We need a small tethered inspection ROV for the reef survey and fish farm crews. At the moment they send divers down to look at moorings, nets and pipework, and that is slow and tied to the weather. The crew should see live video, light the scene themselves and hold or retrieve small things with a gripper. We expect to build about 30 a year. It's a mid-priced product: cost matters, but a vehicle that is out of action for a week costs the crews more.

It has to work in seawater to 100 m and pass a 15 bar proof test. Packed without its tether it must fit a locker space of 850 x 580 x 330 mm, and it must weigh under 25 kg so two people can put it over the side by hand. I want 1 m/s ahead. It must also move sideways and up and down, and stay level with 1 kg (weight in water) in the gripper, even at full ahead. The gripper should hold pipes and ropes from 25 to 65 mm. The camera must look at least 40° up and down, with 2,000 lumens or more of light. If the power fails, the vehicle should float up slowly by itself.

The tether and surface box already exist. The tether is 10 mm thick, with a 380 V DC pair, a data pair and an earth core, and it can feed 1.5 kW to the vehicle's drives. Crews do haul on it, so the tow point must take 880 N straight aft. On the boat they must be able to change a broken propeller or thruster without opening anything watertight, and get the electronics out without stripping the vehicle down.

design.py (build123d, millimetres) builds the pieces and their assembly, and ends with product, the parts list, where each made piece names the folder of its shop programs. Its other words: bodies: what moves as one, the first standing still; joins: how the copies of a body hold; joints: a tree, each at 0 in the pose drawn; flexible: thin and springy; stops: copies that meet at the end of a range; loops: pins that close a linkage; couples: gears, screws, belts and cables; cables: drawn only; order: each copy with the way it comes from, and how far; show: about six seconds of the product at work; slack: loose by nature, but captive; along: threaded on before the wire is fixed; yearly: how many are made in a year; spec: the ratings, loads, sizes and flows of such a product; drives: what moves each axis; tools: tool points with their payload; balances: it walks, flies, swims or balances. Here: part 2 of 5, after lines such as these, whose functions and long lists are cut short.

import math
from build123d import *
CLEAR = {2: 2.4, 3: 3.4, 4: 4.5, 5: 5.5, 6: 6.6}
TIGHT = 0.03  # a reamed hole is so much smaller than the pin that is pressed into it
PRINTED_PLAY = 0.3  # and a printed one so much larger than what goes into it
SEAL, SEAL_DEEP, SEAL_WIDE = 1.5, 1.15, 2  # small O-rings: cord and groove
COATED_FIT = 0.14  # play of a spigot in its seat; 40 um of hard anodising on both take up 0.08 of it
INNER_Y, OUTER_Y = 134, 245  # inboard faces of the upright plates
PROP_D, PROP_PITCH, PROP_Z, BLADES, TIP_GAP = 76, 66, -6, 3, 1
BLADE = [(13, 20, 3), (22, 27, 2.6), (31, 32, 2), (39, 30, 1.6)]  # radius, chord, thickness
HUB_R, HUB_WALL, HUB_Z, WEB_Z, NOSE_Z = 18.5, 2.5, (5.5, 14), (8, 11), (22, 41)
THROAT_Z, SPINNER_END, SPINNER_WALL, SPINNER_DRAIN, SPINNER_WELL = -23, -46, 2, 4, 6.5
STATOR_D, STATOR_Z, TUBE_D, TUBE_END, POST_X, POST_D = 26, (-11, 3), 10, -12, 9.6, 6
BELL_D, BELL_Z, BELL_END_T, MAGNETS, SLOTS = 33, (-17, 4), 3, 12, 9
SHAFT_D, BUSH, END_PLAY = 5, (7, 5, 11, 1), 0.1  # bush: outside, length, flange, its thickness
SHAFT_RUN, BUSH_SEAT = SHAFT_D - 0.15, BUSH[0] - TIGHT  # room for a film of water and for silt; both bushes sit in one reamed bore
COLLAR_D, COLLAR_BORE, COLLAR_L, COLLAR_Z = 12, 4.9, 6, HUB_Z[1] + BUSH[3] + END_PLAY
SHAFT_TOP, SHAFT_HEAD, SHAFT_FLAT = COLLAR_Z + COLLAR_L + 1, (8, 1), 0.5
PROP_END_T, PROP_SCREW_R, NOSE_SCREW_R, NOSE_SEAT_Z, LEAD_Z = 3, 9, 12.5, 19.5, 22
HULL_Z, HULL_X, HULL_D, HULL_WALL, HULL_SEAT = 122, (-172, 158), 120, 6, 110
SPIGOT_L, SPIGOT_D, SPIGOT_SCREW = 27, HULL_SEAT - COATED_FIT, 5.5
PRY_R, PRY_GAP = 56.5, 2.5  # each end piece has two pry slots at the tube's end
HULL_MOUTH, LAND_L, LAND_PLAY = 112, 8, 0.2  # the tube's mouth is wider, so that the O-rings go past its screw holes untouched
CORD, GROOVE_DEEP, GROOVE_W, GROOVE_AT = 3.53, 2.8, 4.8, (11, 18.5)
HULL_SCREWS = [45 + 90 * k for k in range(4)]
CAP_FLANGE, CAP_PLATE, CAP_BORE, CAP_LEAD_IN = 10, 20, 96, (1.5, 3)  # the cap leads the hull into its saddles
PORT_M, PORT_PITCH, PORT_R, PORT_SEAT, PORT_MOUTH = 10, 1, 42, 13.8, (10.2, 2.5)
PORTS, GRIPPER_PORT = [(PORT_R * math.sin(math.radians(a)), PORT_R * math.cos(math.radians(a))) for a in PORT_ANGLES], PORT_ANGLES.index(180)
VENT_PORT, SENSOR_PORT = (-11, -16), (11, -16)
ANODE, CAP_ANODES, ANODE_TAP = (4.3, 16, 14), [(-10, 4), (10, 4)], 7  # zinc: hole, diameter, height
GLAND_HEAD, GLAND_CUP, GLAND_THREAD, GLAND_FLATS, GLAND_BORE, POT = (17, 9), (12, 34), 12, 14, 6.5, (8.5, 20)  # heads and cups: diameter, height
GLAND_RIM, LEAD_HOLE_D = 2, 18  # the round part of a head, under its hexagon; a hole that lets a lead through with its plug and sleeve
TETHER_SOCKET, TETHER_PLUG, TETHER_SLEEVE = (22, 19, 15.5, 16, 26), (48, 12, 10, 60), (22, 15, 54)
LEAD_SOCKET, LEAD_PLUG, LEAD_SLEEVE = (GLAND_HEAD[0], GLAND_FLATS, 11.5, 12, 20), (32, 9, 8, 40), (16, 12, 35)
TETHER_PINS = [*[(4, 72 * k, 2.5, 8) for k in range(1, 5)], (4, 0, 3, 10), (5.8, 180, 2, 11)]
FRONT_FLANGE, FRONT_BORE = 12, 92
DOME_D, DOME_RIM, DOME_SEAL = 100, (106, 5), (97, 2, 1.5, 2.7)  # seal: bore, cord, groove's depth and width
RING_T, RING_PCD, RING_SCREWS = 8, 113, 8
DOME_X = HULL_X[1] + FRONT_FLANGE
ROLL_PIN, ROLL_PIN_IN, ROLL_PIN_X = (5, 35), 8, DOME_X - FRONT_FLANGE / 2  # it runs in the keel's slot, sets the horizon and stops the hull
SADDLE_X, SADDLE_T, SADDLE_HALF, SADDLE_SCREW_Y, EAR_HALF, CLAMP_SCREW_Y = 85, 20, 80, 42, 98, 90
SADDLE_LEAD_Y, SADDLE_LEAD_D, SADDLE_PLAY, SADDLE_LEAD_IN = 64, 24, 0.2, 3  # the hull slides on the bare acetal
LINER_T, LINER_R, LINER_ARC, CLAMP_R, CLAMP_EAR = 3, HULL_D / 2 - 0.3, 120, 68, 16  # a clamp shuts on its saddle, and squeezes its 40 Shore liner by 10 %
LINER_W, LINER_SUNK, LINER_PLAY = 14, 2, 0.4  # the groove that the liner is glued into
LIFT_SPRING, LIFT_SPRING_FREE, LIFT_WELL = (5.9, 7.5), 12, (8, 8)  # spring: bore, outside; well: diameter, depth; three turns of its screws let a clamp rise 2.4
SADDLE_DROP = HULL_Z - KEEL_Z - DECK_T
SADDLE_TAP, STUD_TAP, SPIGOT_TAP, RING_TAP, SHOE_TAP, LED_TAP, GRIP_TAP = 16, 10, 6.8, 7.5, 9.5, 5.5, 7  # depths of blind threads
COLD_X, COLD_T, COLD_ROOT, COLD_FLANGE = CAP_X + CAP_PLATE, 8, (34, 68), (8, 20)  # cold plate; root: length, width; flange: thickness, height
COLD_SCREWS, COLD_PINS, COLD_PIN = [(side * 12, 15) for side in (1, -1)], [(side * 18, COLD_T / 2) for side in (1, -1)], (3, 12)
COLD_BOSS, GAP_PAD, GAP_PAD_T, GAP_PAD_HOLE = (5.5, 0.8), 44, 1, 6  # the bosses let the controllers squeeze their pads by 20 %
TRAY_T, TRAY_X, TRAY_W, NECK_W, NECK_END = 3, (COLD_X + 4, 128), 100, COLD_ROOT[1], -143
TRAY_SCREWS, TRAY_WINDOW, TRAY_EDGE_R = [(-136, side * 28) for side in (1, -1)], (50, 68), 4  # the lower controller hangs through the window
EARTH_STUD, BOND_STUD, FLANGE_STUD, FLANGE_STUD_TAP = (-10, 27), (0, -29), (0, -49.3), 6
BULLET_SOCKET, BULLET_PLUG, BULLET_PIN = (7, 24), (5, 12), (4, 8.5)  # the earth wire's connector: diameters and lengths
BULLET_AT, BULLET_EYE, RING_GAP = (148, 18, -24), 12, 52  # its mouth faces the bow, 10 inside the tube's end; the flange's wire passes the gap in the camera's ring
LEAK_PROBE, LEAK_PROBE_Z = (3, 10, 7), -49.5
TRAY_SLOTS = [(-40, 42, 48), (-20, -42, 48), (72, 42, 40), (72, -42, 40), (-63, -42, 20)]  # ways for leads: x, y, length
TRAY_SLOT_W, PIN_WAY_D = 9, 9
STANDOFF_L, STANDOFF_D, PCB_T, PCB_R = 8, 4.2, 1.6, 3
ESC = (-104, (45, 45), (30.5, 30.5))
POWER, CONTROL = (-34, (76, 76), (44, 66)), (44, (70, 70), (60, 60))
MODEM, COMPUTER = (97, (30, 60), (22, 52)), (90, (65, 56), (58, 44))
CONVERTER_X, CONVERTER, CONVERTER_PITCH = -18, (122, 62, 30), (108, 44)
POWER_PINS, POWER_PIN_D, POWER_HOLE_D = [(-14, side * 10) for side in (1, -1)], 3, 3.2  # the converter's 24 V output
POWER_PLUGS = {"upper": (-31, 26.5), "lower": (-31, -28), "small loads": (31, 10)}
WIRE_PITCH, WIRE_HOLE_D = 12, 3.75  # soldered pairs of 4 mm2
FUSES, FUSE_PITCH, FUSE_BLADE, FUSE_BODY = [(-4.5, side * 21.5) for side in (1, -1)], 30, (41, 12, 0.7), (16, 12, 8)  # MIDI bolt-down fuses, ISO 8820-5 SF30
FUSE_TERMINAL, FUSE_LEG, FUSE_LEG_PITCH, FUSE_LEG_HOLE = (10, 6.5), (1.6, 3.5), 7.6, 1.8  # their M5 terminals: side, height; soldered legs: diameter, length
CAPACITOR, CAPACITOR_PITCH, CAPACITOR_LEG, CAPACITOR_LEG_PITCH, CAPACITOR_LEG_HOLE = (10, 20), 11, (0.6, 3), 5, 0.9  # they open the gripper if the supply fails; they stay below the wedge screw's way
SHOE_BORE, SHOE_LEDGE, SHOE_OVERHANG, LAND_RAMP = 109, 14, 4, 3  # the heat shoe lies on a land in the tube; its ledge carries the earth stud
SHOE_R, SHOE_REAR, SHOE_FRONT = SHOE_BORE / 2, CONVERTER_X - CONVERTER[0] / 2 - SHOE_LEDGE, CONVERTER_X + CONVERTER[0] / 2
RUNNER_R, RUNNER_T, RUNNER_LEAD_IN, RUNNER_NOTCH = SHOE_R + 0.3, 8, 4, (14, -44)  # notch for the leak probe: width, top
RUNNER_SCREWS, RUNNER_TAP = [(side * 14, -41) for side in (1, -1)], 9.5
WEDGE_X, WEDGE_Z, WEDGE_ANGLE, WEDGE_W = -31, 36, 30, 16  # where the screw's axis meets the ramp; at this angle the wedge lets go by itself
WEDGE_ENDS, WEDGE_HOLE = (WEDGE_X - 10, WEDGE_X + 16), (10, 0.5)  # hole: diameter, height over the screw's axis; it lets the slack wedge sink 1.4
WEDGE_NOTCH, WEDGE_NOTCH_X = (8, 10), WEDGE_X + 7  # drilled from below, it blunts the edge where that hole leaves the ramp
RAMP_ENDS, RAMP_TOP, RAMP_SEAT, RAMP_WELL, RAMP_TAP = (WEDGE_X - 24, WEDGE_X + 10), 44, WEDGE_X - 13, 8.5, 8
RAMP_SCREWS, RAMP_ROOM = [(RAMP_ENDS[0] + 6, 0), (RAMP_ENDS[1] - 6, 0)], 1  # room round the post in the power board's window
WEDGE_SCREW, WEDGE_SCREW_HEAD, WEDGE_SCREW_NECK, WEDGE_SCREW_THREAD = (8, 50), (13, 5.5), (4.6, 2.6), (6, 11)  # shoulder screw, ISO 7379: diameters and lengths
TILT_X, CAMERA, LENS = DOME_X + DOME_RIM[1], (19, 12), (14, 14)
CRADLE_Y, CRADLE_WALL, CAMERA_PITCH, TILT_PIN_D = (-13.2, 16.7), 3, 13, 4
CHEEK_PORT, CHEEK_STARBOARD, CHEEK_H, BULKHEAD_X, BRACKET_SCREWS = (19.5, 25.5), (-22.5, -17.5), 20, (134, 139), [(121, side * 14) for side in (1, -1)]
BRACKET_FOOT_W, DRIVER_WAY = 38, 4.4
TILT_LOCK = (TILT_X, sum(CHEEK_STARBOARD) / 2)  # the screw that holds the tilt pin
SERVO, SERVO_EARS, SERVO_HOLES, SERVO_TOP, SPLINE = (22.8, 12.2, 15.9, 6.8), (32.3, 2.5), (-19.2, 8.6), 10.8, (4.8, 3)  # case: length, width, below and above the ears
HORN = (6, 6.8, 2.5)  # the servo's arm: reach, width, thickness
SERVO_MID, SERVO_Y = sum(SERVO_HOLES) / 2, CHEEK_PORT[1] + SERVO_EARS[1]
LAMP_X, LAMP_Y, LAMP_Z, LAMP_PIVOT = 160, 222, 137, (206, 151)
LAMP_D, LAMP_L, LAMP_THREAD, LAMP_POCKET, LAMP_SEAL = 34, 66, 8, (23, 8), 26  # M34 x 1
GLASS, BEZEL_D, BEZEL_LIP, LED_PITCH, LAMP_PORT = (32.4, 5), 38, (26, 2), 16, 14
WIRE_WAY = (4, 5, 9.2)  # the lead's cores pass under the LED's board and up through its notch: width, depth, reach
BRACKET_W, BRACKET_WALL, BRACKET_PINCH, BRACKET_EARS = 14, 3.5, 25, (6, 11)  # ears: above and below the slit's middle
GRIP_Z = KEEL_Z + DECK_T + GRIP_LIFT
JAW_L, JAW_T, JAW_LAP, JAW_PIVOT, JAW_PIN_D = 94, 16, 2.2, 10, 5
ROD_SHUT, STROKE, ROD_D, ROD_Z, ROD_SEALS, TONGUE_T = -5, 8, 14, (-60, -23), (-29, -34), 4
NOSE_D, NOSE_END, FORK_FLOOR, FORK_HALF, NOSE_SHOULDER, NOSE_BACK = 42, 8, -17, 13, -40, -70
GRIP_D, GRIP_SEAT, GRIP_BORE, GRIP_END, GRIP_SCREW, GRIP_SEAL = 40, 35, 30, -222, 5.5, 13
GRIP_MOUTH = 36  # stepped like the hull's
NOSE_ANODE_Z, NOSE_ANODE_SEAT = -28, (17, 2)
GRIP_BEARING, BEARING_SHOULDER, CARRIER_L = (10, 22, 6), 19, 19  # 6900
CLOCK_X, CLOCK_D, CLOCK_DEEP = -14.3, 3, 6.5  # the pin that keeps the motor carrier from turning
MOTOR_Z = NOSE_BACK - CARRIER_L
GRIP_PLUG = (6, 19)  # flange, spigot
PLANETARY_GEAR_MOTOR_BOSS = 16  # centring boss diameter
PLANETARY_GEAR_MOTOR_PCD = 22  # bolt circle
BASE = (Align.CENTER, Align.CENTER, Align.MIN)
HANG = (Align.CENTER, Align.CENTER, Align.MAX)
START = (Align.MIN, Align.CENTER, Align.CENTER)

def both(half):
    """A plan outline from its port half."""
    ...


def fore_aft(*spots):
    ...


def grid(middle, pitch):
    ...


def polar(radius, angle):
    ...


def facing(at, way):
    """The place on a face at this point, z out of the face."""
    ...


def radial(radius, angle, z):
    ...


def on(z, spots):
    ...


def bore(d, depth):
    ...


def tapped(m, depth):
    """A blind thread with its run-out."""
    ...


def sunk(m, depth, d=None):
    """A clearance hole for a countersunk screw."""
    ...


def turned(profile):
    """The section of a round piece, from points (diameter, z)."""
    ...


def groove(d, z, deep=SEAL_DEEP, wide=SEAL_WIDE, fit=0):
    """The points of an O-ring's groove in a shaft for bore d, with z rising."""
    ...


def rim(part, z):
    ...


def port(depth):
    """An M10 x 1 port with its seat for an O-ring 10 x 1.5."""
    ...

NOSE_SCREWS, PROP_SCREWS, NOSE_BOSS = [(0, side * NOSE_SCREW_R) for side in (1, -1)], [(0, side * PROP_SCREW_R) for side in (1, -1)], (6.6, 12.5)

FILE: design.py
def make_nose_cone():
    with BuildPart() as p:
        with BuildSketch(Plane.XZ):
            for wall, mode in ((0, Mode.ADD), (HUB_WALL, Mode.SUBTRACT)):
                with Locations((0, NOSE_Z[0])):
                    Ellipse(HUB_R - wall, NOSE_Z[1] - NOSE_Z[0] - wall, mode=mode)
            split(bisect_by=Plane.XZ.offset(-NOSE_Z[0]), keep=Keep.BOTTOM)
            with Locations((HUB_R - HUB_WALL, HUB_Z[1])):
                Rectangle(HUB_WALL, NOSE_Z[0] - HUB_Z[1], align=Align.MIN)
            split(bisect_by=Plane.YZ.offset(1))
        revolve()
        with on(NOSE_BOSS[1], NOSE_SCREWS):
            Cylinder(NOSE_BOSS[0] / 2, HUB_Z[1] - NOSE_BOSS[1] + 0.5, align=BASE)  # these enter the hub and centre the cone
        with on(HUB_Z[1], NOSE_SCREWS):
            Cylinder(NOSE_BOSS[0] / 2 + 0.6, 14, align=BASE)
        with on(NOSE_Z[1], NOSE_SCREWS):
            bore(4.8, NOSE_Z[1] - NOSE_SEAT_Z)
            bore(2.5, NOSE_Z[1])
        with BuildSketch(Plane.YZ.offset(POST_X)):
            with Locations((0, LEAD_Z - 6)):
                SlotCenterToCenter(12, GLAND_BORE + 0.3, rotation=90)
        extrude(amount=HUB_R, mode=Mode.SUBTRACT)
    return p.part


def propeller(hand):
    """The hub runs out in a hollow spinner, with two wells for the screws."""
    with BuildPart() as blade:
        for r, chord, thick in BLADE:
            with BuildSketch(Plane.YZ.offset(r)):
                with Locations((0, PROP_Z)):
                    SlotOverall(chord, thick, rotation=hand * math.degrees(math.atan(PROP_PITCH / (2 * math.pi * r))))
        loft()
        Cylinder(PROP_D / 2, PROP_D, mode=Mode.INTERSECT)
    end = BELL_Z[0] - PROP_END_T
    with BuildPart() as p:
        with Locations((0, 0, end)):
            Cylinder(HUB_R, BELL_Z[1] - end, align=BASE)
        with PolarLocations(0, BLADES):
            add(blade.part)
        with BuildSketch(Plane.XZ):
            with BuildLine():
                skins = [Spline((HUB_R - wall, end), (SPINNER_DRAIN / 2, SPINNER_END + 1.25 * wall), tangents=[(0, -1), (-1, -0.7)]) for wall in (0, SPINNER_WALL)]
                for t in (0, 1):
                    Line(skins[0] @ t, skins[1] @ t)
            make_face()
        revolve()
        with on(end, PROP_SCREWS):
            bore(SPINNER_WELL, end - SPINNER_END)
        with Locations((0, 0, BELL_Z[1])):
            bore(BELL_D + 0.3, BELL_Z[1] - BELL_Z[0])
        with on(BELL_Z[0], [(0, 0)]):
            bore(SHAFT_HEAD[0] + 0.4, PROP_END_T)
        with on(BELL_Z[0], PROP_SCREWS):
            bore(CLEAR[3], PROP_END_T)
        with on(BELL_Z[0], fore_aft((PROP_SCREW_R + 1, 0))):
            bore(5, PROP_END_T)
    return p.part


def make_right_propeller():
    return propeller(1)


def make_left_propeller():
    return propeller(-1)


def make_stator():
    """Potted winding; its post carries the lead's joints and keys it to the base."""
    with BuildPart() as p:
        with BuildSketch(Plane.XY.offset(STATOR_Z[0])):
            Circle(STATOR_D / 2)
            Circle(TUBE_D / 2, mode=Mode.SUBTRACT)
            with PolarLocations(STATOR_D / 2, SLOTS, 180 / SLOTS):
                Rectangle(6, 1.6, mode=Mode.SUBTRACT)
        extrude(amount=STATOR_Z[1] - STATOR_Z[0])
        with Locations((POST_X, 0, STATOR_Z[1])):
            Cylinder(POST_D / 2, LEAD_Z + 4 - STATOR_Z[1], align=BASE)
    return p.part


def make_rotor():
    floor, boss = BELL_Z[0] + BELL_END_T, TUBE_END - BUSH[3] - END_PLAY
    with BuildPart() as p:
        revolve(turned([(SHAFT_D, BELL_Z[0]), (BELL_D, BELL_Z[0]), (BELL_D, BELL_Z[1]), (BELL_D - 3, BELL_Z[1]), (BELL_D - 3, floor), (9, floor), (9, boss), (SHAFT_D, boss)]))
        with Locations((0, 0, STATOR_Z[0])), PolarLocations(STATOR_D / 2 + 0.5, MAGNETS):
            Box(2, 5.5, STATOR_Z[1] - STATOR_Z[0], align=(Align.MIN, Align.CENTER, Align.MIN))
        with on(floor, PROP_SCREWS):
            bore(3, BELL_END_T)
        with on(floor, fore_aft((PROP_SCREW_R + 1, 0))):
            bore(5, BELL_END_T)
    return p.part


SHAFT_SEAT, SHAFT_STEP = SHAFT_D + 0.03, TUBE_END - BUSH[3] - 0.3


def make_rotor_shaft():
    with BuildPart() as p:
        head, low = SHAFT_HEAD[0], BELL_Z[0] - SHAFT_HEAD[1]
        revolve(turned([(0, low), (head, low), (head, BELL_Z[0]), (SHAFT_SEAT, BELL_Z[0]), (SHAFT_SEAT, SHAFT_STEP), (SHAFT_RUN, SHAFT_STEP + 0.2), (SHAFT_RUN, SHAFT_TOP - 0.4), (SHAFT_RUN - 0.8, SHAFT_TOP), (0, SHAFT_TOP)]))
        with Locations((SHAFT_FLAT - SHAFT_D / 2, 0, COLLAR_Z + 0.5)):
            Box(2, SHAFT_D, 2 * COLLAR_L, align=(Align.MAX, Align.CENTER, Align.MIN), mode=Mode.SUBTRACT)
    return p.part


def make_shaft_collar():
    with BuildPart() as p:
        revolve(turned([(COLLAR_BORE, 0), (COLLAR_D - 0.6, 0), (COLLAR_D, 0.3), (COLLAR_D, COLLAR_L - 0.3), (COLLAR_D - 0.6, COLLAR_L), (COLLAR_BORE, COLLAR_L)]))
        with Locations(radial(COLLAR_D / 2, 180, COLLAR_L / 2)):
            bore(3, COLLAR_D / 2)
    return p.part


def make_bush():
    od, length, flange, t = BUSH
    with BuildPart() as p:
        revolve(turned([(SHAFT_D, t - length), (od - 0.6, t - length), (od, t - length + 0.5), (od, 0), (flange, 0), (flange, t), (SHAFT_D, t)]))
    return p.part


# ================================================================ pressure hull
def spigot(flange, inside, lead_in=(0.5, 0.5)):
    """Outline of an end piece, from its outer face at z = 0 to the mouth of its bore: flange, land for the screws, spigot and two O-ring grooves."""
    end, land = flange + SPIGOT_L, [(HULL_MOUTH - LAND_PLAY, flange), (HULL_MOUTH - LAND_PLAY, flange + LAND_L), (SPIGOT_D, flange + LAND_L)]
    grooves = [point for at in GROOVE_AT for point in groove(HULL_SEAT, flange + at + GROOVE_W / 2, GROOVE_DEEP, GROOVE_W, HULL_SEAT - SPIGOT_D)]
    return [(HULL_D - 2 * lead_in[0], 0), (HULL_D, lead_in[1]), (HULL_D, flange), *land, *grooves, (SPIGOT_D, end - 1.5), (SPIGOT_D - 1.2, end), (inside + 1, end), (inside, end - 0.5)]


CAP_OUTLINE = [(0, 0), *spigot(CAP_FLANGE, CAP_BORE, CAP_LEAD_IN), (CAP_BORE, CAP_PLATE), (0, CAP_PLATE)]
FLANGE_OUTLINE = [(FRONT_BORE, 0), *spigot(FRONT_FLANGE, FRONT_BORE)]
ALL_PORTS = PORTS + [VENT_PORT, SENSOR_PORT]
RING_HOLES = [polar(RING_PCD / 2, 360 * (k + 0.5) / RING_SCREWS) for k in range(RING_SCREWS)]
TUBE_L = HULL_X[1] - HULL_X[0]
TUBE_SCREWS = [radial(HULL_D / 2, a, z) for z in (SPIGOT_SCREW, TUBE_L - SPIGOT_SCREW) for a in HULL_SCREWS]
CAP_THREADS, FLANGE_THREADS = [[radial((HULL_MOUTH - LAND_PLAY) / 2, a, flange + SPIGOT_SCREW) for a in HULL_SCREWS] for flange in (CAP_FLANGE, FRONT_FLANGE)]
SEAT_L = SPIGOT_L + 2
SHOE_LAND = (SHOE_REAR + SHOE_OVERHANG - HULL_X[0], SHOE_FRONT - SHOE_OVERHANG - HULL_X[0])  # from the tube's rear end
RELIEF_END = SHOE_FRONT + RUNNER_T + 1 - HULL_X[0]
ROLL_PIN_PLACE = radial(HULL_D / 2, 270, DOME_X - ROLL_PIN_X)


def pry_slots(flange):
    """A screwdriver, twisted in these, draws the O-rings out of their seat."""
    with Locations((0, 0, flange)), PolarLocations(PRY_R, 2):
        Box(HULL_D / 2 - PRY_R, HULL_D, PRY_GAP, align=(Align.MIN, Align.CENTER, Align.MAX), mode=Mode.SUBTRACT)


def make_hull_tube():
    """No hole pierces it between the seals. Either side of the heat shoe's land it is relieved, so that the runners hang free when the shoe is home."""
    inside, (rear, front) = HULL_D - 2 * HULL_WALL, SHOE_LAND
    mouth = [(HULL_D, 0), (HULL_MOUTH + 0.8, 0), (HULL_MOUTH, 1), (HULL_MOUTH, LAND_L + 0.5), (HULL_SEAT, GROOVE_AT[0])]
    land = [(HULL_SEAT, rear - LAND_RAMP), (SHOE_BORE, rear), (SHOE_BORE, front), (HULL_SEAT, front + LAND_RAMP), (HULL_SEAT, RELIEF_END), (inside, RELIEF_END + 1)]
    with BuildPart() as p:
        revolve(turned([*mouth, *land, (inside, TUBE_L - SEAT_L - 1), (HULL_SEAT, TUBE_L - SEAT_L), *[(d, TUBE_L - z) for d, z in mouth[::-1]]]))
        with Locations(*TUBE_SCREWS):
            sunk(3, HULL_WALL + 1)
    return p.part


def make_rear_cap():
    with BuildPart() as p:
        revolve(turned(CAP_OUTLINE))
        with Locations(*[facing((x, y, 0), (0, 0, -1)) for x, y in ALL_PORTS]):
            port(CAP_PLATE)
        with on(CAP_PLATE, [*COLD_SCREWS, EARTH_STUD, BOND_STUD]):
            tapped(4, STUD_TAP)
        with on(CAP_PLATE, COLD_PINS):
            bore(COLD_PIN[0] - TIGHT, COLD_PIN[1] / 2)
        with Locations(*[facing((x, y, 0), (0, 0, -1)) for x, y in CAP_ANODES]):
            tapped(4, ANODE_TAP)
        with Locations(*CAP_THREADS):
            tapped(3, SPIGOT_TAP)
        pry_slots(CAP_FLANGE)
    return p.part


def make_front_flange():
    inside, cord, deep, wide = DOME_SEAL
    with BuildPart() as p:
        revolve(turned(FLANGE_OUTLINE))
        with BuildSketch():
            Circle((inside + cord + wide) / 2)
            Circle((inside + cord - wide) / 2, mode=Mode.SUBTRACT)
        extrude(amount=deep, mode=Mode.SUBTRACT)
        with Locations(*[facing((x, y, 0), (0, 0, -1)) for x, y in RING_HOLES]):
            tapped(3, RING_TAP)
        with Locations(*FLANGE_THREADS):
            tapped(3, SPIGOT_TAP)
        with on(FRONT_FLANGE + SPIGOT_L, [FLANGE_STUD]):
            tapped(3, FLANGE_STUD_TAP)
        with Locations(ROLL_PIN_PLACE):
            bore(ROLL_PIN[0] - TIGHT, ROLL_PIN_IN)
        pry_slots(FRONT_FLANGE)
    return p.part


def make_dome():
    with BuildPart() as p:
        with BuildSketch(Plane.XZ):
            with BuildLine():
                outside = CenterArc((0, DOME_RIM[1]), DOME_D / 2, 0, 90)
                inside = CenterArc((0, DOME_RIM[1]), FRONT_BORE / 2, 0, 90)
                Line(outside @ 1, inside @ 1)
                Polyline(inside @ 0, (FRONT_BORE / 2, 0), (DOME_RIM[0] / 2, 0), (DOME_RIM[0] / 2, DOME_RIM[1]), outside @ 0)
            make_face()
        revolve()
    return p.part


RING_OUTLINE = [(DOME_RIM[0] + 0.4, 0), (HULL_D, 0), (HULL_D, RING_T - 0.5), (HULL_D - 1, RING_T), (DOME_D + 0.8, RING_T), (DOME_D + 0.8, DOME_RIM[1]), (DOME_RIM[0] + 0.4, DOME_RIM[1])]


def make_dome_ring():
    with BuildPart() as p:
        revolve(turned(RING_OUTLINE))
        with on(RING_T, RING_HOLES):
            bore(CLEAR[3], RING_T)
    return p.part


STEM = [(PORT_M - 1.4, -GLAND_THREAD), (PORT_M, 0.7 - GLAND_THREAD), (PORT_M, 0)]
GLAND_OUTLINE = [*STEM, (GLAND_HEAD[0], 0), (GLAND_HEAD[0], GLAND_HEAD[1] - 1), (GLAND_FLATS - 0.4, GLAND_HEAD[1])]
VENT_OUTLINE = [(0, -GLAND_THREAD), *GLAND_OUTLINE, (0, GLAND_HEAD[1])]
PENETRATOR_OUTLINE = [(GLAND_BORE, -GLAND_THREAD), *GLAND_OUTLINE, (GLAND_CUP[0], GLAND_HEAD[1]), (GLAND_CUP[0], GLAND_CUP[1] - 0.5), (GLAND_CUP[0] - 1, GLAND_CUP[1]), (POT[0], GLAND_CUP[1]), (POT[0], GLAND_CUP[1] - POT[1]),
                      (GLAND_BORE, GLAND_CUP[1] - POT[1] - 0.36)]


def spanner_flats(flats=GLAND_FLATS):
    """A hexagon, wider than all that stands on it, so that a socket spanner turns a head between its neighbours."""
    with Locations((0, 0, GLAND_RIM)), PolarLocations(flats / 2 + 2, 6):
        Box(4, GLAND_HEAD[0], GLAND_HEAD[1], align=BASE, mode=Mode.SUBTRACT)


def make_penetrator():
    """It is screwed home first; then the lead is threaded, and potted into the cup with epoxy."""
    with BuildPart() as p:
        revolve(turned(PENETRATOR_OUTLINE))
        spanner_flats()
    return p.part


def potting(lead):
    """Epoxy poured into a penetrator's cup, round a lead of this diameter."""
    top = GLAND_CUP[1]
    with BuildPart() as p:
        revolve(turned([(lead, top - POT[1]), (POT[0], top - POT[1]), (POT[0], top), (lead, top)]))
    return p.part


def make_vent_plug():
    with BuildPart() as p:
        revolve(turned(VENT_OUTLINE))
        spanner_flats()
    return p.part


def make_depth_sensor():
    with BuildPart() as p:
        revolve(turned([(0, -CAP_PLATE - 2), (8, -CAP_PLATE - 2), (8, -GLAND_THREAD), *GLAND_OUTLINE, (4, GLAND_HEAD[1]), (4, GLAND_HEAD[1] - 2), (0, GLAND_HEAD[1] - 2)]))
        spanner_flats()
    return p.part


def contacts(pins, z, male, way):
    """Pins that stand on a connector's face, or the holes that take them; way: 1 if the face looks up."""
    for radius, angle, d, length in pins:
        with Locations(facing((*polar(radius, angle), z), (0, 0, way))):
            if male:
                Cylinder(d / 2, length, align=BASE)
            else:
                bore(d + 0.1, length + 0.5)


def bulkhead_socket(sizes, thread_from, pins, male):
    head, flats, barrel, m, top = sizes
    with BuildPart() as p:
        revolve(turned([(0, -CAP_PLATE - 2), (8, -CAP_PLATE - 2), (8, -GLAND_THREAD), *STEM, (head, 0), (head, GLAND_HEAD[1]), (barrel, GLAND_HEAD[1]), (barrel, thread_from), (m, thread_from), (m, top), (0, top)]))
        spanner_flats(flats)
        contacts(pins, top, male, 1)
    return p.part


def cable_plug(socket, sizes, pins, male):
    (d, _, face), (shoulder, neck, tail, end) = socket[2:], sizes
    with BuildPart() as p:
        revolve(turned([(0, face), (d, face), (d, shoulder), (neck, shoulder), (tail, end), (0, end)]))
        contacts(pins, face, male, -1)
    return p.part


def make_tether_socket():
    """The pins are on the vehicle: they are dead as soon as the plug is off."""
    return bulkhead_socket(TETHER_SOCKET, TETHER_SLEEVE[1], TETHER_PINS, male=True)


def make_tether_plug():
    """The live side: its contacts lie deep in the rubber, out of a finger's reach."""
    return cable_plug(TETHER_SOCKET, TETHER_PLUG, TETHER_PINS, male=False)


def make_locking_sleeve():
    (d, low, high), m, (shoulder, neck) = TETHER_SLEEVE, TETHER_SOCKET[3], TETHER_PLUG[:2]
    with BuildPart() as p:
        revolve(turned([(m, low), (d - 3, low), (d, high - 18), (d, high - 1), (d - 2, high), (neck + 0.4, high), (neck + 0.4, shoulder), (m, shoulder)]))
    return p.part


def lead_socket(pins):
    """The hull feeds the leads, so here it has the shrouded contacts."""
    return bulkhead_socket(LEAD_SOCKET, LEAD_SLEEVE[1], pins, male=False)


def lead_plug(pins):
    return cable_plug(LEAD_SOCKET, LEAD_PLUG, pins, male=True)


def make_lead_sleeve():
    (d, low, high), m, (shoulder, neck) = LEAD_SLEEVE, LEAD_SOCKET[3], LEAD_PLUG[:2]
    with BuildPart() as p:
        revolve(turned([(m, low), (d - 1, low), (d, low + 0.5), (d, high - 1), (d - 2, high), (neck + 0.4, high), (neck + 0.4, shoulder), (m, shoulder)]))
    return p.part


SADDLE_LEADS, SADDLE_R, LINER_SEAT = fore_aft((SADDLE_LEAD_Y, GRIP_Z - HULL_Z)), HULL_D / 2 + SADDLE_PLAY, LINER_R + LINER_T
SADDLE_THREADS = [facing((side * SADDLE_SCREW_Y, -SADDLE_DROP, 0), (0, -1, 0)) for side in (1, -1)]
CLAMP_SCREWS, CLAMP_THREADS = [[facing((side * CLAMP_SCREW_Y, y, 0), (0, -1, 0)) for side in (1, -1)] for y in (-CLAMP_EAR, 0)]
LIFT_WELLS = [facing((side * CLAMP_SCREW_Y, 0, 0), (0, 1, 0)) for side in (1, -1)]


def make_saddle():
    """The clamp's screws go up through its ears: slackened from under the keel, they let two springs lift the clamp, and the hull slides out at the bow."""
    with BuildPart() as p:
        with BuildSketch() as s:
            Rectangle(2 * SADDLE_HALF, SADDLE_DROP, align=(Align.CENTER, Align.MAX))
            Rectangle(2 * EAR_HALF, CLAMP_EAR, align=(Align.CENTER, Align.MAX))
            fillet([v for v in s.vertices() if v.Y < -1 and abs(v.X) < EAR_HALF - 1], 5.5)
            with Locations((0, SADDLE_PLAY)):
                Circle(SADDLE_R, mode=Mode.SUBTRACT)
            with Locations(*SADDLE_LEADS):
                Circle(SADDLE_LEAD_D / 2, mode=Mode.SUBTRACT)
        extrude(amount=SADDLE_T / 2, both=True)
        with Locations((0, SADDLE_PLAY, SADDLE_T / 2)):
            Cone(SADDLE_R, SADDLE_R + SADDLE_LEAD_IN, SADDLE_LEAD_IN, align=HANG, mode=Mode.SUBTRACT)
        with Locations(*LIFT_WELLS):
            bore(*LIFT_WELL)
        with Locations(*SADDLE_THREADS):
            tapped(5, SADDLE_TAP)
        with Locations(*CLAMP_SCREWS):
            bore(CLEAR[5], CLAMP_EAR)
    return p.part


def make_hull_clamp():
    with BuildPart() as p:
        with BuildSketch() as s:
            Circle(CLAMP_R)
            Rectangle(2 * EAR_HALF, 2 * CLAMP_EAR)
            fillet([v for v in s.vertices() if abs(v.X) < CLAMP_R], 5.5)
            Circle(LINER_SEAT - LINER_SUNK, mode=Mode.SUBTRACT)
            split(bisect_by=Plane.XZ, keep=Keep.BOTTOM)
        extrude(amount=SADDLE_T / 2, both=True)
        Cylinder(LINER_SEAT, LINER_W, mode=Mode.SUBTRACT)
        with Locations(*CLAMP_THREADS):
            bore(5, CLAMP_EAR)
    return p.part


def make_liner():
    with BuildPart() as p:
        with BuildSketch():
            with BuildLine():
                CenterArc((0, 0), LINER_R + LINER_T / 2, 90 - LINER_ARC / 2, LINER_ARC)
            trace(line_width=LINER_T)
        extrude(amount=(LINER_W - LINER_PLAY) / 2, both=True)
    return p.part


# ================================================================ electronics
def holes_of(*boards):
    return [spot for middle, size, pitch in boards for spot in grid(middle, pitch)]


STANDOFFS_UP, STANDOFFS_DOWN, ESC_SCREWS = holes_of(POWER, CONTROL, MODEM), holes_of(COMPUTER), holes_of(ESC)
CONVERTER_SCREWS = grid(CONVERTER_X, CONVERTER_PITCH)
TRAY_HALF = [(TRAY_X[1], 0), (TRAY_X[1], TRAY_W / 2), (NECK_END, TRAY_W / 2), (NECK_END, NECK_W / 2), (TRAY_X[0], NECK_W / 2), (TRAY_X[0], 0)]
COLD_SCREW_PLACES, COLD_PIN_PLACES = [[facing((COLD_X, y, z), (-1, 0, 0)) for y, z in spots] for spots in (COLD_SCREWS, COLD_PINS)]


def make_cold_plate():
    """Pinned and screwed to the rear cap on heat paste. It leads both motor controllers' heat to the sea, and carries the tray."""
    (root, wide), tongue = COLD_ROOT, ESC[1][1]
    with BuildPart() as p:
        with BuildSketch() as s:
            with Locations((COLD_X, 0)):
                Rectangle(root, wide, align=(Align.MIN, Align.CENTER))
                Rectangle(ESC[0] + ESC[1][0] / 2 - COLD_X, tongue, align=(Align.MIN, Align.CENTER))
            fillet([v for v in s.vertices() if abs(v.Y) < wide / 2 - 1 and v.X < ESC[0]], 5.5)
        extrude(amount=COLD_T)
        with Locations((COLD_X, 0, 0)):
            Box(COLD_FLANGE[0], tongue, COLD_FLANGE[1], align=(Align.MIN, Align.CENTER, Align.MIN))
        with on(COLD_T + COLD_BOSS[1], ESC_SCREWS):
            Cylinder(COLD_BOSS[0] / 2, COLD_T + 2 * COLD_BOSS[1], align=HANG)
            bore(3, COLD_T + 2 * COLD_BOSS[1])
        with on(COLD_T, TRAY_SCREWS):
            bore(4, COLD_T)
        for places, d in ((COLD_SCREW_PLACES, CLEAR[4]), (COLD_PIN_PLACES, COLD_PIN[0] + PIN_FIT)):
            with Locations(*places):
                bore(d, COLD_FLANGE[0])
    return p.part


def make_gap_pad():
    """Heat-conducting silicone sheet, 3 W/m K."""
    with BuildPart() as p:
        with BuildSketch():
            RectangleRounded(GAP_PAD, GAP_PAD, PCB_R)
            with Locations(*grid(0, ESC[2])):
                Circle(GAP_PAD_HOLE / 2, mode=Mode.SUBTRACT)
        extrude(amount=GAP_PAD_T)
    return p.part


def tray_plan():
    with BuildSketch() as s:
        Polygon(*both(TRAY_HALF), align=None)
        fillet([v for v in s.vertices() if abs(v.Y) > 1], TRAY_EDGE_R)
        for x, y, length in TRAY_SLOTS:
            with Locations((x, y)):
                SlotOverall(length, TRAY_SLOT_W, mode=Mode.SUBTRACT)
        with Locations((ESC[0], 0)):
            RectangleRounded(*TRAY_WINDOW, TRAY_EDGE_R, mode=Mode.SUBTRACT)
        for spots, d in ((STANDOFFS_UP + STANDOFFS_DOWN, STANDOFF_D), (CONVERTER_SCREWS + BRACKET_SCREWS + RAMP_SCREWS, CLEAR[3]), (TRAY_SCREWS, CLEAR[4]), (POWER_PINS, PIN_WAY_D)):
            with Locations(*spots):
                Circle(d / 2, mode=Mode.SUBTRACT)
    return s.sketch


RAMP_SINKS, RAMP_THREADS = [[facing((x, y, z), (0, 0, -1)) for x, y in RAMP_SCREWS] for z in (-TRAY_T, 0)]


def make_tray():
    """The rails beside its window give the few tenths by which the wedge beds the shoe."""
    with BuildPart() as p:
        extrude(tray_plan(), TRAY_T, dir=(0, 0, -1))
        with Locations(*RAMP_SINKS):
            sunk(3, TRAY_T)
    return p.part


SHOE_TOP, SHOE_STUD = -TRAY_T - CONVERTER[2], (SHOE_REAR + SHOE_LEDGE / 2, 0)
RUNNER_THREADS = [facing((x, y, z), (way, 0, 0)) for x, way in ((SHOE_FRONT, 1), (SHOE_REAR, -1)) for y, z in RUNNER_SCREWS]


def make_heat_shoe():
    """The wedge presses it onto the tube's bare, bored land: it leads the converter's heat out, earths the tube and bears the tray."""
    with BuildPart() as p:
        with Locations(((SHOE_REAR + SHOE_FRONT) / 2, 0, SHOE_TOP)):
            Box(SHOE_FRONT - SHOE_REAR, CONVERTER[1], SHOE_R, align=HANG)
        Cylinder(SHOE_R, TUBE_L, rotation=(0, 90, 0), mode=Mode.INTERSECT)
        with on(SHOE_TOP, CONVERTER_SCREWS):
            tapped(3, SHOE_TAP)
        with on(SHOE_TOP, [SHOE_STUD]):
            tapped(4, STUD_TAP)
        with Locations(*RUNNER_THREADS):
            tapped(3, RUNNER_TAP)
    return p.part


def make_runner():
    """One on each end of the shoe: they find the tube's mouth, and carry the shoe clear of the seal seat and the land. Origin on the hull's axis."""
    width, top = RUNNER_NOTCH
    with BuildPart() as p:
        Cylinder(RUNNER_R, RUNNER_T, align=BASE)
        chamfer(rim(p, RUNNER_T), RUNNER_LEAD_IN)
        with BuildSketch():
            with Locations((0, SHOE_TOP)):
                Rectangle(CONVERTER[1], RUNNER_R, align=(Align.CENTER, Align.MAX))
            with Locations((0, top)):
                RectangleRounded(width, RUNNER_R, 3.5, align=(Align.CENTER, Align.MAX), mode=Mode.SUBTRACT)
        extrude(amount=RUNNER_T, mode=Mode.INTERSECT)
        with on(RUNNER_T, RUNNER_SCREWS):
            sunk(3, RUNNER_T)
    return p.part


def on_ramp(x):
    return x, WEDGE_Z - (x - WEDGE_X) * math.tan(math.radians(WEDGE_ANGLE))


def make_wedge_post():
    """Stands on the tray over the middle of the shoe."""
    rear, front = RAMP_ENDS
    crest = WEDGE_X - (RAMP_TOP - WEDGE_Z) / math.tan(math.radians(WEDGE_ANGLE))
    with BuildPart() as p:
        with BuildSketch(Plane.XZ):
            Polygon((rear, 0), (front, 0), on_ramp(front), (crest, RAMP_TOP), (rear, RAMP_TOP), align=None)
        extrude(amount=WEDGE_W / 2, both=True)
        with Locations(facing((front, 0, WEDGE_Z), (1, 0, 0))):
            bore(RAMP_WELL, front - RAMP_SEAT)
            bore(WEDGE_SCREW_THREAD[0], front - rear)
        with Locations(*RAMP_THREADS):
            tapped(3, RAMP_TAP)
    return p.part

WEDGE_HOLE_PLACE, WEDGE_NOTCH_PLACE = facing((WEDGE_ENDS[1], 0, WEDGE_Z + WEDGE_HOLE[1]), (1, 0, 0)), facing((WEDGE_NOTCH_X, 0, WEDGE_Z - WEDGE_NOTCH[1]), (0, 0, -1))


def make_wedge():
    """A spring drives it up the post's ramp against the tube's roof. Its screw is run home, or slackened, with a long key from the open bow."""
    rear, front = WEDGE_ENDS
    with BuildPart() as p:
        with BuildSketch(Plane.XZ):
            Polygon(on_ramp(rear), on_ramp(front), (front, SHOE_R + 1), (rear, SHOE_R + 1), align=None)
        extrude(amount=WEDGE_W / 2, both=True)
        Cylinder(SHOE_R, TUBE_L, rotation=(0, 90, 0), mode=Mode.INTERSECT)
        with Locations(WEDGE_HOLE_PLACE):
            bore(WEDGE_HOLE[0], front - rear)
        with Locations(WEDGE_NOTCH_PLACE):
            bore(*WEDGE_NOTCH)
    return p.part


def make_wedge_screw():
    """Origin at the shoulder's end."""
    (d, length), (head, high), (neck, relief), (m, thread_l) = WEDGE_SCREW, WEDGE_SCREW_HEAD, WEDGE_SCREW_NECK, WEDGE_SCREW_THREAD
    with BuildPart() as p:
        revolve(turned([(0, -thread_l), (m - 1.2, -thread_l), (m, 0.6 - thread_l), (m, -relief), (neck, -relief), (neck, 0), (d, 0), (d, length), (head, length), (head, length + high), (0, length + high)]))
        with BuildSketch(Plane.XY.offset(length + high)):
            RegularPolygon(d / 4, 6, major_radius=False)
        extrude(amount=-0.6 * high, mode=Mode.SUBTRACT)
    return p.part


def make_leak_probe():
    """Two contacts in a wick, at the hull's lowest point."""
    with BuildPart() as p:
        with Locations((SHOE_REAR, 0, LEAK_PROBE_Z)):
            Box(*LEAK_PROBE, align=(Align.MAX, Align.CENTER, Align.CENTER))
    return p.part


def make_converter():
    with BuildPart() as p:
        with Locations((CONVERTER_X, 0, -TRAY_T)):
            Box(*CONVERTER, align=HANG)
        fillet(p.edges().filter_by(Axis.Z), 3)
        with Locations((0, CONVERTER[1] / 2 + 7, -14)):
            Box(14, 16, 12, align=START)  # covered 380 V terminals
        with on(-TRAY_T, POWER_PINS):
            Cylinder(POWER_PIN_D / 2, STANDOFF_L + PCB_T + 2, align=BASE)
        with on(-TRAY_T, CONVERTER_SCREWS):
            bore(CLEAR[3], CONVERTER[2])
    return p.part


def board(layout, blocks=(), holes=(), windows=()):
    """A circuit board on z = 0 about its middle; blocks: x, y, length, width, height of what stands on a bought one."""
    middle, size, pitch = layout
    with BuildPart() as p:
        with BuildSketch():
            RectangleRounded(*size, PCB_R)
            for spots, d in ((grid(0, pitch), 3.2), *holes):
                with Locations(*spots):
                    Circle(d / 2, mode=Mode.SUBTRACT)
            for x, *window in windows:
                with Locations((x, 0)):
                    RectangleRounded(*window, mode=Mode.SUBTRACT)
        extrude(amount=PCB_T)
        for x, y, *block in blocks:
            with Locations((x, y, PCB_T)):
                Box(*block, align=BASE)
    return p.part


POWER_WINDOW = (sum(RAMP_ENDS) / 2 - POWER[0], RAMP_ENDS[1] - RAMP_ENDS[0] + 2 * RAMP_ROOM, WEDGE_W + 2 * RAMP_ROOM, 1.5)  # x, length, width, corner radius
FUSE_TERMINALS = [(x + side * FUSE_PITCH / 2, y) for x, y in FUSES for side in (1, -1)]
FUSE_LEGS = grid(0, (FUSE_LEG_PITCH, FUSE_LEG_PITCH))


def make_power_board():
    wires = [(x, y + side * WIRE_PITCH / 2) for x, y in (POWER_PLUGS["upper"], POWER_PLUGS["lower"]) for side in (1, -1)]
    legs = [(x + a, y + b) for x, y in FUSE_TERMINALS for a, b in FUSE_LEGS]
    return board(POWER, holes=[([(x - POWER[0], y) for x, y in POWER_PINS], POWER_HOLE_D), (legs, FUSE_LEG_HOLE), (wires, WIRE_HOLE_D)], windows=[POWER_WINDOW])


def make_fuse_terminal():
    side, height = FUSE_TERMINAL
    with BuildPart() as p:
        Box(side, side, height, align=BASE)
        with on(0, FUSE_LEGS):
            Cylinder(FUSE_LEG[0] / 2, FUSE_LEG[1], align=HANG)
        with Locations((0, 0, height)):
            bore(5, height)
    return p.part


def make_thruster_fuse():
    with BuildPart() as p:
        with BuildSketch():
            RectangleRounded(*FUSE_BLADE[:2], 3)
            with Locations(*fore_aft((FUSE_PITCH / 2, 0))):
                Circle(CLEAR[5] / 2, mode=Mode.SUBTRACT)
        extrude(amount=FUSE_BLADE[2])
        Box(*FUSE_BODY)
    return p.part


CAPACITORS = [(a * CAPACITOR_PITCH, b * CAPACITOR_PITCH) for a in (-1, 0, 1) for b in (-1, 0, 1)]
CAPACITOR_LEGS = fore_aft((CAPACITOR_LEG_PITCH / 2, 0))


def make_control_board():
    return board(CONTROL, holes=[([(x + a, y + b) for x, y in CAPACITORS for a, b in CAPACITOR_LEGS], CAPACITOR_LEG_HOLE)])


def make_capacitor():
    with BuildPart() as p:
        Cylinder(CAPACITOR[0] / 2, CAPACITOR[1], align=BASE)
        with on(0, CAPACITOR_LEGS):
            Cylinder(CAPACITOR_LEG[0] / 2, CAPACITOR_LEG[1], align=HANG)
    return p.part


def make_motor_controller():
    terminals = [(-19.5, side * 7, 6, 10, 9) for side in (1, -1)] + [(2, side * 18, 9, 8, 6) for side in (1, -1)]
    return board(ESC, [(-2, 0, 24, 20, 5), (-7, 26.5, 8, 13, 9), (18, 0, 5, 12, 5), *terminals])


def make_video_computer():
    return board(COMPUTER, [(0, 0, 22, 22, 8), (-26, 0, 10, 16, 6), (28, 0, 6, 20, 4), (8, -23, 14, 8, 6), (8, 23, 14, 8, 6)])


def make_tether_modem():
    return board(MODEM, [(0, 0, 14, 14, 3), (0, 15, 12, 10, 10), (0, -15, 12, 10, 10)])


def make_camera_bracket():
    """Two cheeks on a foot, a ring that centres the tray's nose in the front flange, and an eye for the earth wire's socket. Origin on the hull's axis, x as in the frame."""
    root = BULKHEAD_X[0]
    with BuildPart() as p:
        with BuildSketch(Plane.YZ.offset(root)):
            Circle(FRONT_BORE / 2 - 0.3)
            Circle(FRONT_BORE / 2 - 6, mode=Mode.SUBTRACT)
            Rectangle(FRONT_BORE - 8, CHEEK_H)
            SlotCenterPoint((BULLET_AT[1], BULLET_AT[2] / 2), BULLET_AT[1:], BULLET_EYE)
        extrude(amount=BULKHEAD_X[1] - root)
        chamfer(p.faces().sort_by(Axis.X)[-1].outer_wire().edges(), 1)
        with BuildSketch(Plane.YZ.offset(root)):
            with Locations(BULLET_AT[1:]):
                Circle((BULLET_SOCKET[0] + PRINTED_PLAY) / 2)
            with Locations((0, BULLET_AT[2] - BULLET_EYE / 2 - 0.2)):
                Rectangle(RING_GAP, FRONT_BORE / 2, align=(Align.CENTER, Align.MAX))
        extrude(amount=BULKHEAD_X[1] - root, mode=Mode.SUBTRACT)
        with Locations((root, 0, 0)):
            Box(root - BRACKET_SCREWS[0][0] + 5, BRACKET_FOOT_W, CHEEK_H / 2, align=(Align.MAX, Align.CENTER, Align.MIN))
        for (y0, y1), reach in ((CHEEK_PORT, 14), (CHEEK_STARBOARD, 8)):
            with BuildSketch(Plane.XZ.offset(-y1)) as s:
                with Locations((root, 0)):
                    Rectangle(TILT_X + reach - root, CHEEK_H, align=(Align.MIN, Align.CENTER))
                fillet(s.vertices().group_by(Axis.X)[-1], 6)
            extrude(amount=y1 - y0)
        with Locations((TILT_X + SERVO_MID, CHEEK_PORT[0], 0)):
            Box(SERVO[0] + 0.5, 2 * CHEEK_H, SERVO[1] + 0.5, mode=Mode.SUBTRACT)
        with Locations(*[facing((TILT_X + x, CHEEK_PORT[1], 0), (0, 1, 0)) for x in SERVO_HOLES]):
            bore(1.7, CHEEK_PORT[1] - CHEEK_PORT[0])
        with Locations(facing((TILT_X, CHEEK_STARBOARD[1], 0), (0, 1, 0))):
            bore(TILT_PIN_D + PRINTED_PLAY, CHEEK_STARBOARD[1] - CHEEK_STARBOARD[0])
        with on(CHEEK_H / 2, [TILT_LOCK]):
            bore(1.7, CHEEK_H / 2)
        with on(CHEEK_H / 2, BRACKET_SCREWS):
            bore(2.3, CHEEK_H / 2)
        with Locations(*[facing((BULKHEAD_X[1], y, z), (1, 0, 0)) for y, z in CAMERA_SCREWS]):
            bore(DRIVER_WAY, BULKHEAD_X[1] - BRACKET_SCREWS[0][0] + 5)  # a straight driver reaches the camera's screws
    return p.part


CAMERA_SCREWS, CAMERA_BACK = [(side * CAMERA_PITCH / 2, side * CAMERA_PITCH / 2) for side in (1, -1)], -CAMERA[1] + 2
SPLINE_END = SERVO_Y - SERVO_TOP - SPLINE[1]


def make_camera_cradle():
    """Origin on the tilt axis; x along the view."""
    with BuildPart() as p:
        with BuildSketch(Plane.XZ.offset(-CRADLE_Y[1])) as s:
            with Locations((CAMERA_BACK - CRADLE_WALL, 0)):
                Rectangle(CRADLE_WALL - CAMERA_BACK + 7, CAMERA[0], align=(Align.MIN, Align.CENTER))
            fillet(s.vertices().group_by(Axis.X)[-1], 6)
        extrude(amount=CRADLE_Y[1] - CRADLE_Y[0])
        with Locations((CAMERA_BACK, 0, 0)):
            Box(30, CAMERA[0] + 0.4, 30, align=START, mode=Mode.SUBTRACT)
        with BuildSketch(Plane.XZ.offset(-SPLINE_END)):
            SlotCenterPoint((-HORN[0] / 2, 0), (0, 0), HORN[1] + PRINTED_PLAY)  # the servo's arm lies in here, and turns the cradle
        extrude(amount=-HORN[2], mode=Mode.SUBTRACT)
        with Locations(facing((0, CRADLE_Y[1], 0), (0, 1, 0))):
            bore(CLEAR[2], CRADLE_Y[1])
        with Locations(facing((0, CRADLE_Y[0], 0), (0, -1, 0))):
            bore(TILT_PIN_D + PRINTED_PLAY, SPLINE_END - 2 - CRADLE_Y[0])
        with Locations(*[facing((CAMERA_BACK, y, z), (1, 0, 0)) for y, z in CAMERA_SCREWS]):
            bore(CLEAR[2], CRADLE_WALL)
        with Locations(facing((CAMERA_BACK, 0, 0), (1, 0, 0))):
            bore(7, CRADLE_WALL)
    return p.part


def make_camera():
    with BuildPart() as p:
        with Locations((CAMERA_BACK, 0, 0)):
            Box(CAMERA[1], CAMERA[0], CAMERA[0], align=START)
        with Locations(facing((CAMERA_BACK + CAMERA[1], 0, 0), (1, 0, 0))):
            Cylinder(LENS[0] / 2, LENS[1], align=BASE)
        with Locations(facing((CAMERA_BACK + CAMERA[1] + LENS[1], 0, 0), (1, 0, 0))):
            bore(LENS[0] - 4, 1)
        with Locations(*[facing((CAMERA_BACK, y, z), (-1, 0, 0)) for y, z in CAMERA_SCREWS]):
            bore(2, 4)
    return p.part


def make_servo_case():
    length, width, below, above = SERVO
    with BuildPart() as p:
        with Locations((SERVO_MID, 0, -below)):
            Box(length, width, below + above, align=BASE)
        with BuildSketch():
            with Locations((SERVO_MID, 0)):
                RectangleRounded(SERVO_EARS[0], width, 1)
            with Locations(*[(x, 0) for x in SERVO_HOLES]):
                Circle(1.15, mode=Mode.SUBTRACT)
        extrude(amount=SERVO_EARS[1])
        Cylinder(5.8, SERVO_TOP, align=BASE)
        with Locations((0, 0, SERVO_TOP)):
            bore(SPLINE[0] + 0.1, 2)
    return p.part


def make_servo_output():
    with BuildPart() as p:
        with BuildSketch(Plane.XY.offset(SERVO_TOP + SPLINE[1])):
            SlotCenterPoint((-HORN[0] / 2, 0), (0, 0), HORN[1])
        extrude(amount=-HORN[2])
        with Locations((0, 0, SERVO_TOP + SPLINE[1])):
            Cylinder(SPLINE[0] / 2, SPLINE[1] + 2, align=HANG)  # 21-tooth spline
            bore(2, 4.6)
    return p.part


# ================================================================ lamps
LED_SCREWS, LED_Z = fore_aft((LED_PITCH / 2, 0)), LAMP_L - LAMP_POCKET[1]
LAMP_FINS, LAMP_FIN = (10, 17, 24, 31), (3, 2.5)
LAMP_RELIEF = LAMP_L - LAMP_THREAD - 1
LAMP_OUTLINE = [(GLAND_BORE, 0), (LAMP_D - 6, 0), (LAMP_D, 3), *[point for z in LAMP_FINS for point in groove(LAMP_D, z, *LAMP_FIN[::-1])], *groove(LAMP_D, LAMP_RELIEF, 0.8), (LAMP_D, LAMP_L - 0.7), (LAMP_D - 1.4, LAMP_L),
                (LAMP_POCKET[0], LAMP_L), (LAMP_POCKET[0], LED_Z), (GLAND_BORE, LED_Z)]


def wire_way():
    width, depth, reach = WIRE_WAY
    with BuildSketch() as s:
        SlotCenterPoint((0, reach / 2), (0, reach), width)
    return s.sketch


def make_lamp_body():
    with BuildPart() as p:
        revolve(turned(LAMP_OUTLINE))
        with Locations(Rot(X=180)):
            port(LAMP_PORT)
            bore(PORT_M - PORT_PITCH, LAMP_PORT + 3)
        with BuildSketch(Plane.XY.offset(LAMP_L)):
            Circle((LAMP_SEAL + SEAL + SEAL_WIDE) / 2)
            Circle((LAMP_SEAL + SEAL - SEAL_WIDE) / 2, mode=Mode.SUBTRACT)
        extrude(amount=-SEAL_DEEP, mode=Mode.SUBTRACT)
        with on(LED_Z, LED_SCREWS):
            tapped(2, LED_TAP)
        extrude(Pos(Z=LED_Z) * wire_way(), WIRE_WAY[1], dir=(0, 0, -1), mode=Mode.SUBTRACT)
    return p.part


BEZEL_Z, BEZEL_RELIEF = (LAMP_L - LAMP_THREAD + 1, LAMP_L + GLASS[1] + BEZEL_LIP[1]), (LAMP_D + 0.4, 2)


def make_lamp_bezel():
    low, top = BEZEL_Z
    seat, relief = top - BEZEL_LIP[1], LAMP_L + BEZEL_RELIEF[1]
    with BuildPart() as p:
        revolve(turned([(LAMP_D, low), (BEZEL_D - 0.6, low), (BEZEL_D, low + 0.3), (BEZEL_D, top - 1), (BEZEL_D - 2, top), (BEZEL_LIP[0], top), (BEZEL_LIP[0], seat), (LAMP_D - 1, seat),
                        (LAMP_D - 1, relief), (BEZEL_RELIEF[0], relief), (BEZEL_RELIEF[0], LAMP_L), (LAMP_D, LAMP_L)]))
    return p.part


def make_lamp_window():
    with BuildPart() as p:
        Cylinder(GLASS[0] / 2, GLASS[1], align=BASE)
    return p.part


def make_led_module():
    with BuildPart() as p:
        Cylinder(LAMP_POCKET[0] / 2 - 0.5, PCB_T, align=BASE)
        Cylinder(5, PCB_T + 2, align=BASE)
        with on(PCB_T, LED_SCREWS):
            bore(2.2, PCB_T)
        with BuildSketch():
            SlotCenterPoint((0, LAMP_POCKET[0] / 2), (0, WIRE_WAY[2]), WIRE_WAY[0])  # the notch beside the solder pads
        extrude(amount=PCB_T, mode=Mode.SUBTRACT)
    return p.part


BRACKET_REACH, BRACKET_RISE, BRACKET_SCREW = OUTER_Y - LAMP_Y, LAMP_PIVOT[1] - LAMP_Z, facing((-BRACKET_PINCH, BRACKET_EARS[0], 0), (0, 1, 0))


def make_lamp_bracket():
    """A slit ring that swivels on one screw; +x toward the outer plate."""
    with BuildPart() as p:
        with BuildSketch() as s:
            Circle(LAMP_D / 2 + BRACKET_WALL)
            with Locations((BRACKET_REACH, BRACKET_RISE - 2)):
                RectangleRounded(18, 18, 2, align=(Align.MAX, Align.CENTER))
            with Locations((-BRACKET_PINCH + 3, BRACKET_EARS[0])):
                RectangleRounded(14, sum(BRACKET_EARS), 2, align=(Align.CENTER, Align.MAX))
            Circle(LAMP_D / 2, mode=Mode.SUBTRACT)
            Rectangle(2 * BRACKET_PINCH, 2, align=(Align.MAX, Align.CENTER), mode=Mode.SUBTRACT)
        extrude(amount=BRACKET_W / 2, both=True)
        with Locations(facing((BRACKET_REACH, BRACKET_RISE, 0), (1, 0, 0))):
            bore(5, 7.5)
        with Locations(BRACKET_SCREW):
            bore(3.2, BRACKET_EARS[0])
            bore(2.3, sum(BRACKET_EARS))
    return p.part


# ================================================================ gripper
GRIP_SCREWS, JAW_PINS = [30, 150, 270], fore_aft((JAW_PIVOT, 0))
GRIP_TUBE_SCREWS = [radial(GRIP_D / 2, a, z) for z in (NOSE_SHOULDER - GRIP_SCREW, GRIP_END + GRIP_SCREW) for a in GRIP_SCREWS]
MOTOR_SCREWS, CARRIER_SINK = [polar(PLANETARY_GEAR_MOTOR_PCD / 2, 45 + 90 * k) for k in range(4)], 3.5
FORK_GAP, FORK_FLAT, CARRIER_PILOT = JAW_T + 0.4, -11, PLANETARY_GEAR_MOTOR_BOSS + 0.1
NOSE_THREADS, PLUG_THREADS = [[radial((GRIP_MOUTH - COATED_FIT) / 2, a, z) for a in GRIP_SCREWS] for z in (NOSE_SHOULDER - GRIP_SCREW, GRIP_PLUG[0] + GRIP_SCREW)]
JAW_PIN_PLACES = [facing((x, FORK_HALF, 0), (0, 1, 0)) for x, y in JAW_PINS]
CROSS_PIN_PLACE, CLOCK_PLACE = facing((0, FORK_HALF, ROD_SHUT), (0, 1, 0)), facing((CLOCK_X, 0, NOSE_BACK), (0, 0, -1))
ROD_FIT, PIN_FIT = 0.1, 0.1  # in hard-anodised bores
ROD_GROOVE_D = ROD_D - ROD_FIT + 2 * SEAL_DEEP  # the rod's O-rings lie still in the nose, and the stainless rod slides in them
NOSE_ANODE_PLACE = radial(NOSE_D / 2 - NOSE_ANODE_SEAT[1], 270, NOSE_ANODE_Z)
GUIDE_W, GUIDE_Z = JAW_PIN_D + 0.1, (ROD_SHUT - 0.6, ROD_SHUT + STROKE)  # the cross pin's slots: they keep the rod from turning, and stop it when the jaws are open
SET_SCREW_Z, GRIP_REAR_SEAT, ROD_LEAD_IN, SCREW_WELL = NOSE_BACK - 9, GRIP_END + GRIP_PLUG[1] + 1, ROD_D + 1.6, 6
KEY_WAY, KEY_WAY_D, CARRIER_RELIEF, CLIP_ROOM = radial(GRIP_SEAT / 2, 0, SET_SCREW_Z), 4, 0.5, 3  # the way to the lead screw's set screw; room each side of the bearing's inner ring


def make_gripper_tube():
    mouth = [(GRIP_D, 0), (GRIP_MOUTH + 0.6, 0), (GRIP_MOUTH, 0.8), (GRIP_MOUTH, LAND_L + 0.5), (GRIP_SEAT, LAND_L + 2)]
    with BuildPart() as p:
        revolve(turned([*[(d, NOSE_SHOULDER - z) for d, z in mouth], (GRIP_SEAT, MOTOR_Z), (GRIP_BORE, MOTOR_Z), (GRIP_BORE, GRIP_REAR_SEAT), (GRIP_SEAT, GRIP_REAR_SEAT), *[(d, GRIP_END + z) for d, z in mouth[::-1]]]))
        with Locations(*GRIP_TUBE_SCREWS):
            sunk(3, 4)
    return p.part


BEARING_FRONT, GRIP_LAND = NOSE_BACK + GRIP_BEARING[2], [(GRIP_MOUTH - COATED_FIT, 0), (GRIP_MOUTH - COATED_FIT, LAND_L), (GRIP_SEAT - COATED_FIT, LAND_L)]
NOSE_OUTLINE = [(GRIP_SEAT - 1, NOSE_BACK), (GRIP_SEAT - COATED_FIT, NOSE_BACK + 1.2), *groove(GRIP_SEAT, NOSE_SHOULDER - GRIP_SEAL, fit=COATED_FIT), *[(d, NOSE_SHOULDER - z) for d, z in GRIP_LAND[::-1]], (NOSE_D - 2, NOSE_SHOULDER),
                (NOSE_D, NOSE_SHOULDER + 1), (NOSE_D, NOSE_END - 2), (NOSE_D - 4, NOSE_END)]
NOSE_PROFILE = [*NOSE_OUTLINE, (ROD_D, NOSE_END), (ROD_D, BEARING_FRONT + CLIP_ROOM), (BEARING_SHOULDER, BEARING_FRONT + CLIP_ROOM), (BEARING_SHOULDER, BEARING_FRONT), (GRIP_BEARING[1], BEARING_FRONT),
                (GRIP_BEARING[1], NOSE_BACK + 0.4), (GRIP_BEARING[1] + 0.8, NOSE_BACK)]


def make_gripper_nose():
    with BuildPart() as p:
        revolve(turned(NOSE_PROFILE))
        with Locations(*[(0, 0, z) for z in ROD_SEALS]):
            Cylinder(ROD_GROOVE_D / 2, SEAL_WIDE, mode=Mode.SUBTRACT)
        with Locations(NOSE_ANODE_PLACE):
            Cylinder(NOSE_ANODE_SEAT[0] / 2, NOSE_ANODE_SEAT[1], align=BASE, mode=Mode.SUBTRACT)
            tapped(4, ANODE_TAP)
        with Locations((0, 0, FORK_FLOOR)):
            Box(2 * NOSE_D, FORK_GAP, NOSE_D, align=BASE, mode=Mode.SUBTRACT)
            Cone(ROD_LEAD_IN / 2 - 1, ROD_LEAD_IN / 2, 1, align=HANG, mode=Mode.SUBTRACT)
        with Locations(*[(0, side * (FORK_HALF + 10), FORK_FLAT) for side in (1, -1)]):
            Box(2 * NOSE_D, 20, NOSE_D, align=BASE, mode=Mode.SUBTRACT)
        with Locations(*JAW_PIN_PLACES):
            bore(JAW_PIN_D, 2 * FORK_HALF)
        with BuildSketch(Plane.XZ):
            SlotCenterPoint((0, sum(GUIDE_Z) / 2), (0, GUIDE_Z[1]), GUIDE_W)
        extrude(amount=FORK_HALF, both=True, mode=Mode.SUBTRACT)
        with Locations(*NOSE_THREADS):
            tapped(3, GRIP_TAP)
        with Locations(CLOCK_PLACE):
            bore(CLOCK_D - TIGHT, CLOCK_DEEP)
    return p.part


PLUG_OUTLINE = [(GRIP_D - 2, 0), (GRIP_D, 1), (GRIP_D, GRIP_PLUG[0]), *[(d, GRIP_PLUG[0] + z) for d, z in GRIP_LAND], *groove(GRIP_SEAT, GRIP_PLUG[0] + GRIP_SEAL, fit=COATED_FIT),
                (GRIP_SEAT - COATED_FIT, sum(GRIP_PLUG) - 1.2), (GRIP_SEAT - 1, sum(GRIP_PLUG))]
PLUG_RECESS = (24, 17)  # diameter, floor
